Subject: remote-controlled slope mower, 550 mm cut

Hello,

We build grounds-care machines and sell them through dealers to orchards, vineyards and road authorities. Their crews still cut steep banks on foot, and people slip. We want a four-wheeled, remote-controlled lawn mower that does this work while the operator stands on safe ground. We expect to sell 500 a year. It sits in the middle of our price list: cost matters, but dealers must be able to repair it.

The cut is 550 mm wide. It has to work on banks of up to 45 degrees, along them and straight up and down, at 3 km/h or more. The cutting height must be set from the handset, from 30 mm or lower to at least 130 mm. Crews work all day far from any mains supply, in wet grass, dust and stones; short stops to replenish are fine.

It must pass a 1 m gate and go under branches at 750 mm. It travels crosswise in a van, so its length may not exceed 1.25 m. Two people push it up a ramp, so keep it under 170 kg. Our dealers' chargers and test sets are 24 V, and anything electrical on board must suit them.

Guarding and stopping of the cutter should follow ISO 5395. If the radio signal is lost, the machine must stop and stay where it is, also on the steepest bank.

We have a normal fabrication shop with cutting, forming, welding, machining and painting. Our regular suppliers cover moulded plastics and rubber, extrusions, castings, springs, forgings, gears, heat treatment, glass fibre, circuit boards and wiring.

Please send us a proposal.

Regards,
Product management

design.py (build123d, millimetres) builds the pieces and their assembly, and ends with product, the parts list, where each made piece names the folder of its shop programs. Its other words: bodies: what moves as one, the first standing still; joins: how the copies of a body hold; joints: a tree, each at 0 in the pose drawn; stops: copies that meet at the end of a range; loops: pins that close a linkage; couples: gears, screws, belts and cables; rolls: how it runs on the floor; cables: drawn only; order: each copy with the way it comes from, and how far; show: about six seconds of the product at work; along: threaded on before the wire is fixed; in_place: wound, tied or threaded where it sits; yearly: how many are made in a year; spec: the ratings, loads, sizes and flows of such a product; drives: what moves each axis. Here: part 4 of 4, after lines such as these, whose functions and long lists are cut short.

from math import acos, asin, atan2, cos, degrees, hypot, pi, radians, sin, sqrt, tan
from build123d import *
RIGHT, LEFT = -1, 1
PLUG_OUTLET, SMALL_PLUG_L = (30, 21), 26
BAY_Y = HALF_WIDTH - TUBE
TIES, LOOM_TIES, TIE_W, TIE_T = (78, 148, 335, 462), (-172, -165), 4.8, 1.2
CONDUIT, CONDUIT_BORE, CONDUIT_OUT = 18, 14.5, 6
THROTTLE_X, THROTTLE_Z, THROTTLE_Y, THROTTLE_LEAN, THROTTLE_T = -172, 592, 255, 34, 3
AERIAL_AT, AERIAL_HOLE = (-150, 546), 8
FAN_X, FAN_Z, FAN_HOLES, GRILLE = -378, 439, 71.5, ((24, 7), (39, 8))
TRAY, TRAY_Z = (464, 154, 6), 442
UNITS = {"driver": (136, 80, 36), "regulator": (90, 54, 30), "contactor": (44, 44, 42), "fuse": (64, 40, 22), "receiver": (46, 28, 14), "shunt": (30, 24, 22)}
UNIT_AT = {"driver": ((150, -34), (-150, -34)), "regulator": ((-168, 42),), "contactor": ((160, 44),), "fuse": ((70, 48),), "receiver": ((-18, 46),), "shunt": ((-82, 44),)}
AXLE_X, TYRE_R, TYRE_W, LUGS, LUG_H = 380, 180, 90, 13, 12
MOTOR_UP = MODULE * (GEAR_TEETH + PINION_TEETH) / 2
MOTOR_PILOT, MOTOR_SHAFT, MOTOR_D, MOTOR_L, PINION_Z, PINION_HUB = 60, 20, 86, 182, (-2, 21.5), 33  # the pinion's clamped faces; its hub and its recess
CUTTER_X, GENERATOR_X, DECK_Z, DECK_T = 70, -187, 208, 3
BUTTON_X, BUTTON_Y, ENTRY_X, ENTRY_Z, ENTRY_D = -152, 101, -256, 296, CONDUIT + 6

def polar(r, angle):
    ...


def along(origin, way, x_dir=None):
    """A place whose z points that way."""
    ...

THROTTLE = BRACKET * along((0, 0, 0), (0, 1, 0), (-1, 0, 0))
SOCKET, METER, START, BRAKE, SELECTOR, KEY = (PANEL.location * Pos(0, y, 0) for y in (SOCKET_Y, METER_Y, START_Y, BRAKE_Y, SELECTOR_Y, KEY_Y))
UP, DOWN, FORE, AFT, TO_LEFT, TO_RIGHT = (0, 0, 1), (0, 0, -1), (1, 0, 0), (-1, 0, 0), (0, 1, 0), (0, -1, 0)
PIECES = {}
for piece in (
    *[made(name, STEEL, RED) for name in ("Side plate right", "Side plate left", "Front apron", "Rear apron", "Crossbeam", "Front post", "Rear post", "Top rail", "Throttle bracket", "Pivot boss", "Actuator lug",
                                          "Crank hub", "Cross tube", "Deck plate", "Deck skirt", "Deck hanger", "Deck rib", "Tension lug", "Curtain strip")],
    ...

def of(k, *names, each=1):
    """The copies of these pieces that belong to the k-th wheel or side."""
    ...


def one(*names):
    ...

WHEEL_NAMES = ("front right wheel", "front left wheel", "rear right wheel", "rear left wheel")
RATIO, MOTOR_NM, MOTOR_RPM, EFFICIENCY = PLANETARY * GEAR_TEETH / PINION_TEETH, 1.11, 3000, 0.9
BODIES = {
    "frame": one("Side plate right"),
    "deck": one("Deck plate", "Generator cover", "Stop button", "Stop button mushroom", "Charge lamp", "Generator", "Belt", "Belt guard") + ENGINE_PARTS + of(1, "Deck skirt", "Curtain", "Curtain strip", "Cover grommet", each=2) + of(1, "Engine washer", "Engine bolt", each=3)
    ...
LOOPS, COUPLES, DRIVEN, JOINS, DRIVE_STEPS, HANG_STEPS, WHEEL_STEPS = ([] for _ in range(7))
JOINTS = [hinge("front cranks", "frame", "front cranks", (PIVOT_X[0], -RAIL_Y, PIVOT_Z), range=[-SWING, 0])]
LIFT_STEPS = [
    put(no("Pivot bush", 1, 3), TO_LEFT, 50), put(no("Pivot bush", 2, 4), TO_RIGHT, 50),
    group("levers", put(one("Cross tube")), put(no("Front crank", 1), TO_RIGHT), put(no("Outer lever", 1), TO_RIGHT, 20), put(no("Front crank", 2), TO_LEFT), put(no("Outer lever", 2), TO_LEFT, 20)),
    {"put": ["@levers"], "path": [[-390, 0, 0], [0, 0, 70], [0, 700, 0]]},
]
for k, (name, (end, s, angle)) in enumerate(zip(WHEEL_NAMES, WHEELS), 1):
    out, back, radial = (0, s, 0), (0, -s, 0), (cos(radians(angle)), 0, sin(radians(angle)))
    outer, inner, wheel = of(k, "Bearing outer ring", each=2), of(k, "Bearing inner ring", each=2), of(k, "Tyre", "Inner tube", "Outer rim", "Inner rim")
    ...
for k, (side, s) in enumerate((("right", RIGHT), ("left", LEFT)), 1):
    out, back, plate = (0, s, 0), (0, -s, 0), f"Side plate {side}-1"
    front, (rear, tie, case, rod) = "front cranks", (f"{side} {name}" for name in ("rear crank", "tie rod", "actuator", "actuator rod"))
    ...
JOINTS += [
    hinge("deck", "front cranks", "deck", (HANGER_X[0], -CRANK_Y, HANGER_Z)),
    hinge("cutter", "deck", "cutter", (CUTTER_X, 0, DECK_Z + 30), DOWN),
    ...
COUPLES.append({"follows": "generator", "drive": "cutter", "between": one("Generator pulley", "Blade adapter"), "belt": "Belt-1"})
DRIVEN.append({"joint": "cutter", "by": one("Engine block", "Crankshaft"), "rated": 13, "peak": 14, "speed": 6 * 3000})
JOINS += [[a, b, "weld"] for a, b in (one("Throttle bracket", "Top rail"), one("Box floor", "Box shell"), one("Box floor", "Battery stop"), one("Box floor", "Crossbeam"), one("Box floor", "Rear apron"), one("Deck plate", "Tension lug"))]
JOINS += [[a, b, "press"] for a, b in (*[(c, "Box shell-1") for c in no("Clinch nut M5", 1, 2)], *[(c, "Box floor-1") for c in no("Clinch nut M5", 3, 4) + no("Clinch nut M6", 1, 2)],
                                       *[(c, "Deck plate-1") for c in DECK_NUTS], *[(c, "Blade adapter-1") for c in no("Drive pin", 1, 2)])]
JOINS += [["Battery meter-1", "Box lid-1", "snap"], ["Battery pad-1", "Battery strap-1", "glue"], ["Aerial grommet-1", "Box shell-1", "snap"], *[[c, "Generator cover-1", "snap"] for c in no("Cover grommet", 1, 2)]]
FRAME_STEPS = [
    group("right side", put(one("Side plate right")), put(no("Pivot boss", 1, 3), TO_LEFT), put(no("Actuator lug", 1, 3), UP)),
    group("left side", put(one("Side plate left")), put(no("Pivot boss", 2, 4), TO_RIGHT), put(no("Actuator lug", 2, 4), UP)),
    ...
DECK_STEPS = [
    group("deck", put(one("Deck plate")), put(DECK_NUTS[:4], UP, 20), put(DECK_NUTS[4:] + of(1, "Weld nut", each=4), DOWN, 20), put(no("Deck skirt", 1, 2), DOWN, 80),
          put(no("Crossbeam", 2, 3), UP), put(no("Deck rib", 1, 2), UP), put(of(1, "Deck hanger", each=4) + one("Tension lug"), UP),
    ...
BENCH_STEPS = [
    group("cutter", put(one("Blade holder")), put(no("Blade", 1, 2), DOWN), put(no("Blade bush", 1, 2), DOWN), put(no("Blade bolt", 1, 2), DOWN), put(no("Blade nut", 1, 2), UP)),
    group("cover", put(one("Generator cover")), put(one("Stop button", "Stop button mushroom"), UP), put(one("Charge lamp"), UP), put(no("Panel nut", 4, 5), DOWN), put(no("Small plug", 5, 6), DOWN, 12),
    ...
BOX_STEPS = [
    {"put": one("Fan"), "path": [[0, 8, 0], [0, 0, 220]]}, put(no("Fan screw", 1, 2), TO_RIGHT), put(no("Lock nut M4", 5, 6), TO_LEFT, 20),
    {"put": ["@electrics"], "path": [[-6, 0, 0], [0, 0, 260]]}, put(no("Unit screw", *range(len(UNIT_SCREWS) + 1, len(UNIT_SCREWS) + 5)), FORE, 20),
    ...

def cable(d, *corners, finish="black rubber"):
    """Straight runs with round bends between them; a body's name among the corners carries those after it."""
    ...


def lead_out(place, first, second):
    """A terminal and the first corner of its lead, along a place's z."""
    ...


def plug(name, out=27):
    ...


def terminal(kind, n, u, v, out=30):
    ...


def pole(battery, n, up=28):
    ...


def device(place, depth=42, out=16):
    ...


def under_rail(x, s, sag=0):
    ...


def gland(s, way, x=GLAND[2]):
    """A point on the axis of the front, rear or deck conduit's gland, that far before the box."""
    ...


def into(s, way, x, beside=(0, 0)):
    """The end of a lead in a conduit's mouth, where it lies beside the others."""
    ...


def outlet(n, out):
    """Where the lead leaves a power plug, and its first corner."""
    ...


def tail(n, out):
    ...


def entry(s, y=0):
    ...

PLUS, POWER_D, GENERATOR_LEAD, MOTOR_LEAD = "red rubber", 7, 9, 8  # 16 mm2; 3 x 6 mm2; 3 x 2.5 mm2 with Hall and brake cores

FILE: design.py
LOOM_D, SIGNAL_D = 6, 4  # up to 5 x 1 mm2, or one core of 4 mm2; up to 2 x 1 mm2 or 4 x 0.5 mm2
FUSES = {"in": (-24, -10), "drive": (24, 10), "generator": (24, -10), "starter": (10, 12), "socket": (-4, 12), "key": (-18, 12)}  # terminals of the fuse box
SHUNT = {"battery": (-8, -5), "loads": (8, 5), "sense": (-8, 8)}
DRIVER_TOP = TRAY_Z + UNIT_AT["driver"][0][1] + UNITS["driver"][1] / 2
TRIO = [polar(3.6, 90 + 120 * k) for k in range(3)]  # three leads in one conduit
TEES = (54, 352)  # where the leads of the actuator and the lamp leave the front conduit
SAGS = {RIGHT: ((-186, 14), (-110, 12)), LEFT: ((-186, 2), (-130, 0), (-70, 0))}  # of the front conduit before its first tie
DECK_LOOP = {RIGHT: (gland(RIGHT, "deck", 108), (-186, -238, 430), "deck", (-142, -238, 254), (ENTRY_X, -212, ENTRY_Z)),  # both are long enough for the lowest cut
             LEFT: (gland(LEFT, "deck", 50), (-150, 236, 556), (-130, 238, 410), "deck", (-150, 222, ENTRY_Z), entry(LEFT, 62))}
CABLES = [
    cable(POWER_D, *pole(0, 0), *pole(1, 1)[::-1]),
    cable(POWER_D, *pole(0, 1, 23), *terminal("fuse", 0, *FUSES["in"], 38)[::-1], finish=PLUS),
    cable(POWER_D, *terminal("fuse", 0, *FUSES["drive"], 52), *terminal("contactor", 0, -12, 12, 32)[::-1], finish=PLUS),
    cable(POWER_D, *terminal("contactor", 0, 12, -10), *terminal("driver", 0, 61, 14, 36)[::-1], finish=PLUS),
    cable(POWER_D, *terminal("contactor", 0, 12, 12, 62), (-412, 200, 498), *terminal("driver", 1, -61, 14, 60)[::-1], finish=PLUS),
    cable(POWER_D, *pole(1, 0, 23), *terminal("shunt", 0, *SHUNT["battery"], 38)[::-1]),
    cable(POWER_D, *terminal("shunt", 0, *SHUNT["loads"], 58), (-386, 205, 486), *terminal("driver", 1, -61, -14, 40)[::-1]),
    cable(POWER_D, *terminal("shunt", 0, *SHUNT["loads"], 68), (-400, -195, 478), *terminal("driver", 0, 61, -14, 55)[::-1]),
    cable(POWER_D, *terminal("regulator", 0, 39, 20, 34), *terminal("fuse", 0, *FUSES["generator"], 36)[::-1], finish=PLUS),
    cable(POWER_D, *terminal("regulator", 0, -10, 20, 26), *terminal("shunt", 0, *SHUNT["loads"], 26)[::-1]),
    cable(SIGNAL_D, *terminal("regulator", 0, 39, 6, 13), *terminal("shunt", 0, *SHUNT["sense"], 21)[::-1]),
    cable(SIGNAL_D, *terminal("regulator", 0, 5, -12, 30), *pole(1, 0, 14)[::-1]),  # temperature probe
    cable(SIGNAL_D, *terminal("fuse", 0, *FUSES["key"], 24), (-358, 170, 516), *device(KEY)[::-1], finish=PLUS),
    cable(SIGNAL_D, *device(KEY, out=22), (-350, 80, 512), (-350, 44, 470), *plug("supply", 31)[::-1], finish=PLUS),
    cable(SIGNAL_D, *terminal("shunt", 0, *SHUNT["loads"], 14), (-344, 38, 450), *plug("supply", 25)[::-1]),
    cable(SIGNAL_D, *device(SOCKET, 24, 24), (-350, -110, 520), *terminal("fuse", 0, *FUSES["socket"], 18)[::-1], finish=PLUS),
    cable(SIGNAL_D, *device(SOCKET, 24, 40), *terminal("driver", 0, 61, -14, 22)[::-1]),
    cable(SIGNAL_D, *plug("start"), (-346, 4, 500), *device(START)[::-1]),
    cable(SIGNAL_D, *plug("brake"), (-346, 23, 490), *device(BRAKE, out=28)[::-1]),
    cable(SIGNAL_D, *plug("lamp switch"), (-346, 30, 505), *device(SELECTOR)[::-1]),
    cable(SIGNAL_D, *plug("meter"), (-346, -7, 524), *device(METER, 24, 20)[::-1]),
    cable(SIGNAL_D, *plug("receiver", 22), *terminal("receiver", 0, 3, 0, 18)[::-1]),
    cable(SIGNAL_D, *plug("contactor"), (-346, -18, 480), (-372, -100, 474), *terminal("contactor", 0, -12, -16, 22)[::-1]),
    cable(SIGNAL_D, *plug("fan", 22), (-341, -29, 514), (-360, -233, 514), (-360, -250, 500), (-360, -250, FAN_Z + 40)),
    cable(LOOM_D, *plug("engine"), (-346, -54, 546), *into(RIGHT, "deck", -44, TRIO[0])),
    cable(LOOM_D, *terminal("fuse", 0, *FUSES["starter"], 34), (-366, -130, 530), *into(RIGHT, "deck", -58, TRIO[2]), finish=PLUS),
    cable(LOOM_D, *terminal("driver", 0, 61, -14, 28), *into(RIGHT, "deck", -70, TRIO[1])),
    cable(GENERATOR_LEAD, *terminal("regulator", 0, -39, -14, 40), *into(LEFT, "deck", -76, (0, -2.2))),
    cable(SIGNAL_D, *terminal("regulator", 0, -30, 4, 15), *into(LEFT, "deck", -50, (0, 4.6))),  # charge lamp
    cable(2, *terminal("receiver", 0, 18, 8, 12), (-335, -60, 556), (-330, *AERIAL_AT), (-280, *AERIAL_AT), (-270, -240, 562), (-268, -BAY_Y + 1, 572)),  # aerial
    cable(SIGNAL_D, "deck", entry(RIGHT), entry(RIGHT, -26), *tail(4, 30)[::-1]),
    cable(12, "deck", entry(RIGHT), entry(RIGHT, -40), *outlet(4, 70)[::-1]),  # starter, solenoid and ignition
    cable(GENERATOR_LEAD, "deck", entry(LEFT), entry(LEFT, -30), *outlet(5, 30)[::-1]),
    cable(SIGNAL_D, "deck", entry(LEFT), entry(LEFT, -26), *tail(5, 30)[::-1]),
    cable(6, *lead_out(THROTTLE * along((52, -14, 13), (1, 0, 0)), 0, 58), (-288, -170, 566), (-286, 0, 548), (-286, 170, 566), (-240, 205, 574), (-196, 236, 574), (-190, 236, 400),  # throttle
          "deck", (-180, 240, 250), (-80, 180, 262), (-30, 135, 328), (20, 121, 328), (CUTTER_X - 15, 121, 328)),
]
for n, (side, s) in enumerate((("right", RIGHT), ("left", LEFT))):
    CABLES += [
        cable(MOTOR_LEAD, (-341, s * 213, DRIVER_TOP), (-350, s * 226, 480), *into(s, "front", -50, (0, -3.1))),
        cable(MOTOR_LEAD, (-341, s * 200, DRIVER_TOP), (-352, s * 204, 480), *into(s, "rear", -44)),
        cable(SIGNAL_D, *plug(f"{side} driver", 18), (-337, s * 56, 464), (-337, s * 88, 464), (-337, s * 88, DRIVER_TOP)),
        cable(LOOM_D, *plug(f"{side} loom", 32), (-351, s * 66, 534), *into(s, "front", -56, (0, 4.1))),
        cable(CONDUIT, gland(s, "front"), gland(s, "front", 66), *[under_rail(x, s, sag) for x, sag in SAGS[s]], under_rail(-14, s), under_rail(TEES[0], s)),
        cable(CONDUIT, *[under_rail(x, s) for x in (TEES[0], 100, 170, 235, 295, TEES[1])]),
        cable(CONDUIT, under_rail(TEES[1], s), under_rail(370, s), (430, s * 256, 448), *outlet(n, 76)[::-1]),
        cable(10, under_rail(TEES[0], s), under_rail(86, s), f"{side} actuator", *tail(n, 24)[::-1]),
        cable(SIGNAL_D, under_rail(TEES[1], s), under_rail(420, s), (455, s * 230, 425), *tail(n + 2, 20)[::-1]),
        cable(CONDUIT, gland(s, "rear"), gland(s, "rear", 88), (-256, s * 228, TYRE_R + MOTOR_UP + MOTOR_D / 2 - 5 + PLUG_OUTLET[1]), *outlet(n + 2, 62)[::-1]),
        cable(CONDUIT, gland(s, "deck"), *DECK_LOOP[s], entry(s)),
    ]

product = {
    "name": "Remote-controlled four-wheel slope lawn mower, 550 mm cut",
    "yearly": 500,
    "pieces": PIECES,
    "bodies": BODIES,
    "joins": JOINS,
    "joints": JOINTS,
    "loops": LOOPS,
    "couples": COUPLES,
    "drives": DRIVEN,
    "stops": [{"joint": "throttle", "at": angle, "between": one("Throttle lever", "Throttle housing")} for angle in (-2 * THROTTLE_LEAN, 0)],
    "rolls": {"along": list(FORE), "wheels": [[name, f"Tyre-{k}"] for k, name in enumerate(WHEEL_NAMES, 1)]},
    # Battery rail: two 12 V 12 Ah batteries in series, 22 to 28.9 V, 125 A fuse. The generator gives the rail 54 A at most; the regulator reads the shunt in the batteries' minus lead and lowers its voltage
    # so that no more than 3.6 A (0.3 C) goes into them, and less when its probe on their pole is warm. A charger of 3 A plugs into the socket (7.5 A fuse).
    # Drive rail: battery rail through the contactor, 70 A rated and 140 A peak, to the two drivers. Each driver feeds its side's two motors, brakes and Hall encoders through the front and rear conduits.
    # Control rail: battery rail through a 10 A fuse, the key switch and the board's 7.5 A fuse. It feeds the fan, the meter, the lamps (by their switch) and, by relays, both lift actuators (front conduits),
    # the starter's solenoid and the ignition's earth (right deck conduit). The starter takes 40 A from the battery rail, by its own fuse. The charge lamp hangs on the regulator (left deck conduit).
    # Logic rail: 5 V 0.5 A from the board's converter, for the controller and the receiver; the start and brake buttons are inputs of the controller.
    # The stop button (right deck conduit) breaks the supply of the contactor's and the relays' coils: the drives stop, the brakes close and the ignition is earthed. Loss of signal does the same.
    # While the brake button is held down, from the turn of the key until the first start or drive, the controller closes the contactor, keeps the motors' current at zero and opens the brakes, also without a signal.
    # The ignition stays earthed meanwhile, and a latched stop button keeps the brakes closed.
    "cables": CABLES,
    "order": BENCH_STEPS + FRAME_STEPS + LIFT_STEPS + DRIVE_STEPS + BOX_STEPS + DECK_STEPS + HANG_STEPS + [{"put": of(1, "Cable tie", each=2 * len(TIES)) + of(1, "Loom tie", each=2 * len(LOOM_TIES)), "in_place": "tied"}] + WHEEL_STEPS,
    "show": [
        {"move": {"cutter": 720}, "seconds": 1, "steady": True},
        {"move": {"right lift": -35, "cutter": 1800}, "seconds": 1.5},
        {"move": {"roll": 600, "cutter": 3600}, "seconds": 2, "steady": True},
        {"move": {"right lift": 0, "roll": 0, "cutter": 5040}, "seconds": 2},
    ],
    "spec": {"size": [2 * (AXLE_X + TYRE_R), 870, 660], "grams": 149000, "volts": 24, "watts": 1500, "use": "vehicle, outdoor", "rpm": 3000,
             "loads": [{"joint": "right lift", "newtons": 1500}, {"joint": WHEEL_NAMES[0], "newton_metres": round(MOTOR_NM * RATIO * EFFICIENCY)}]},
}
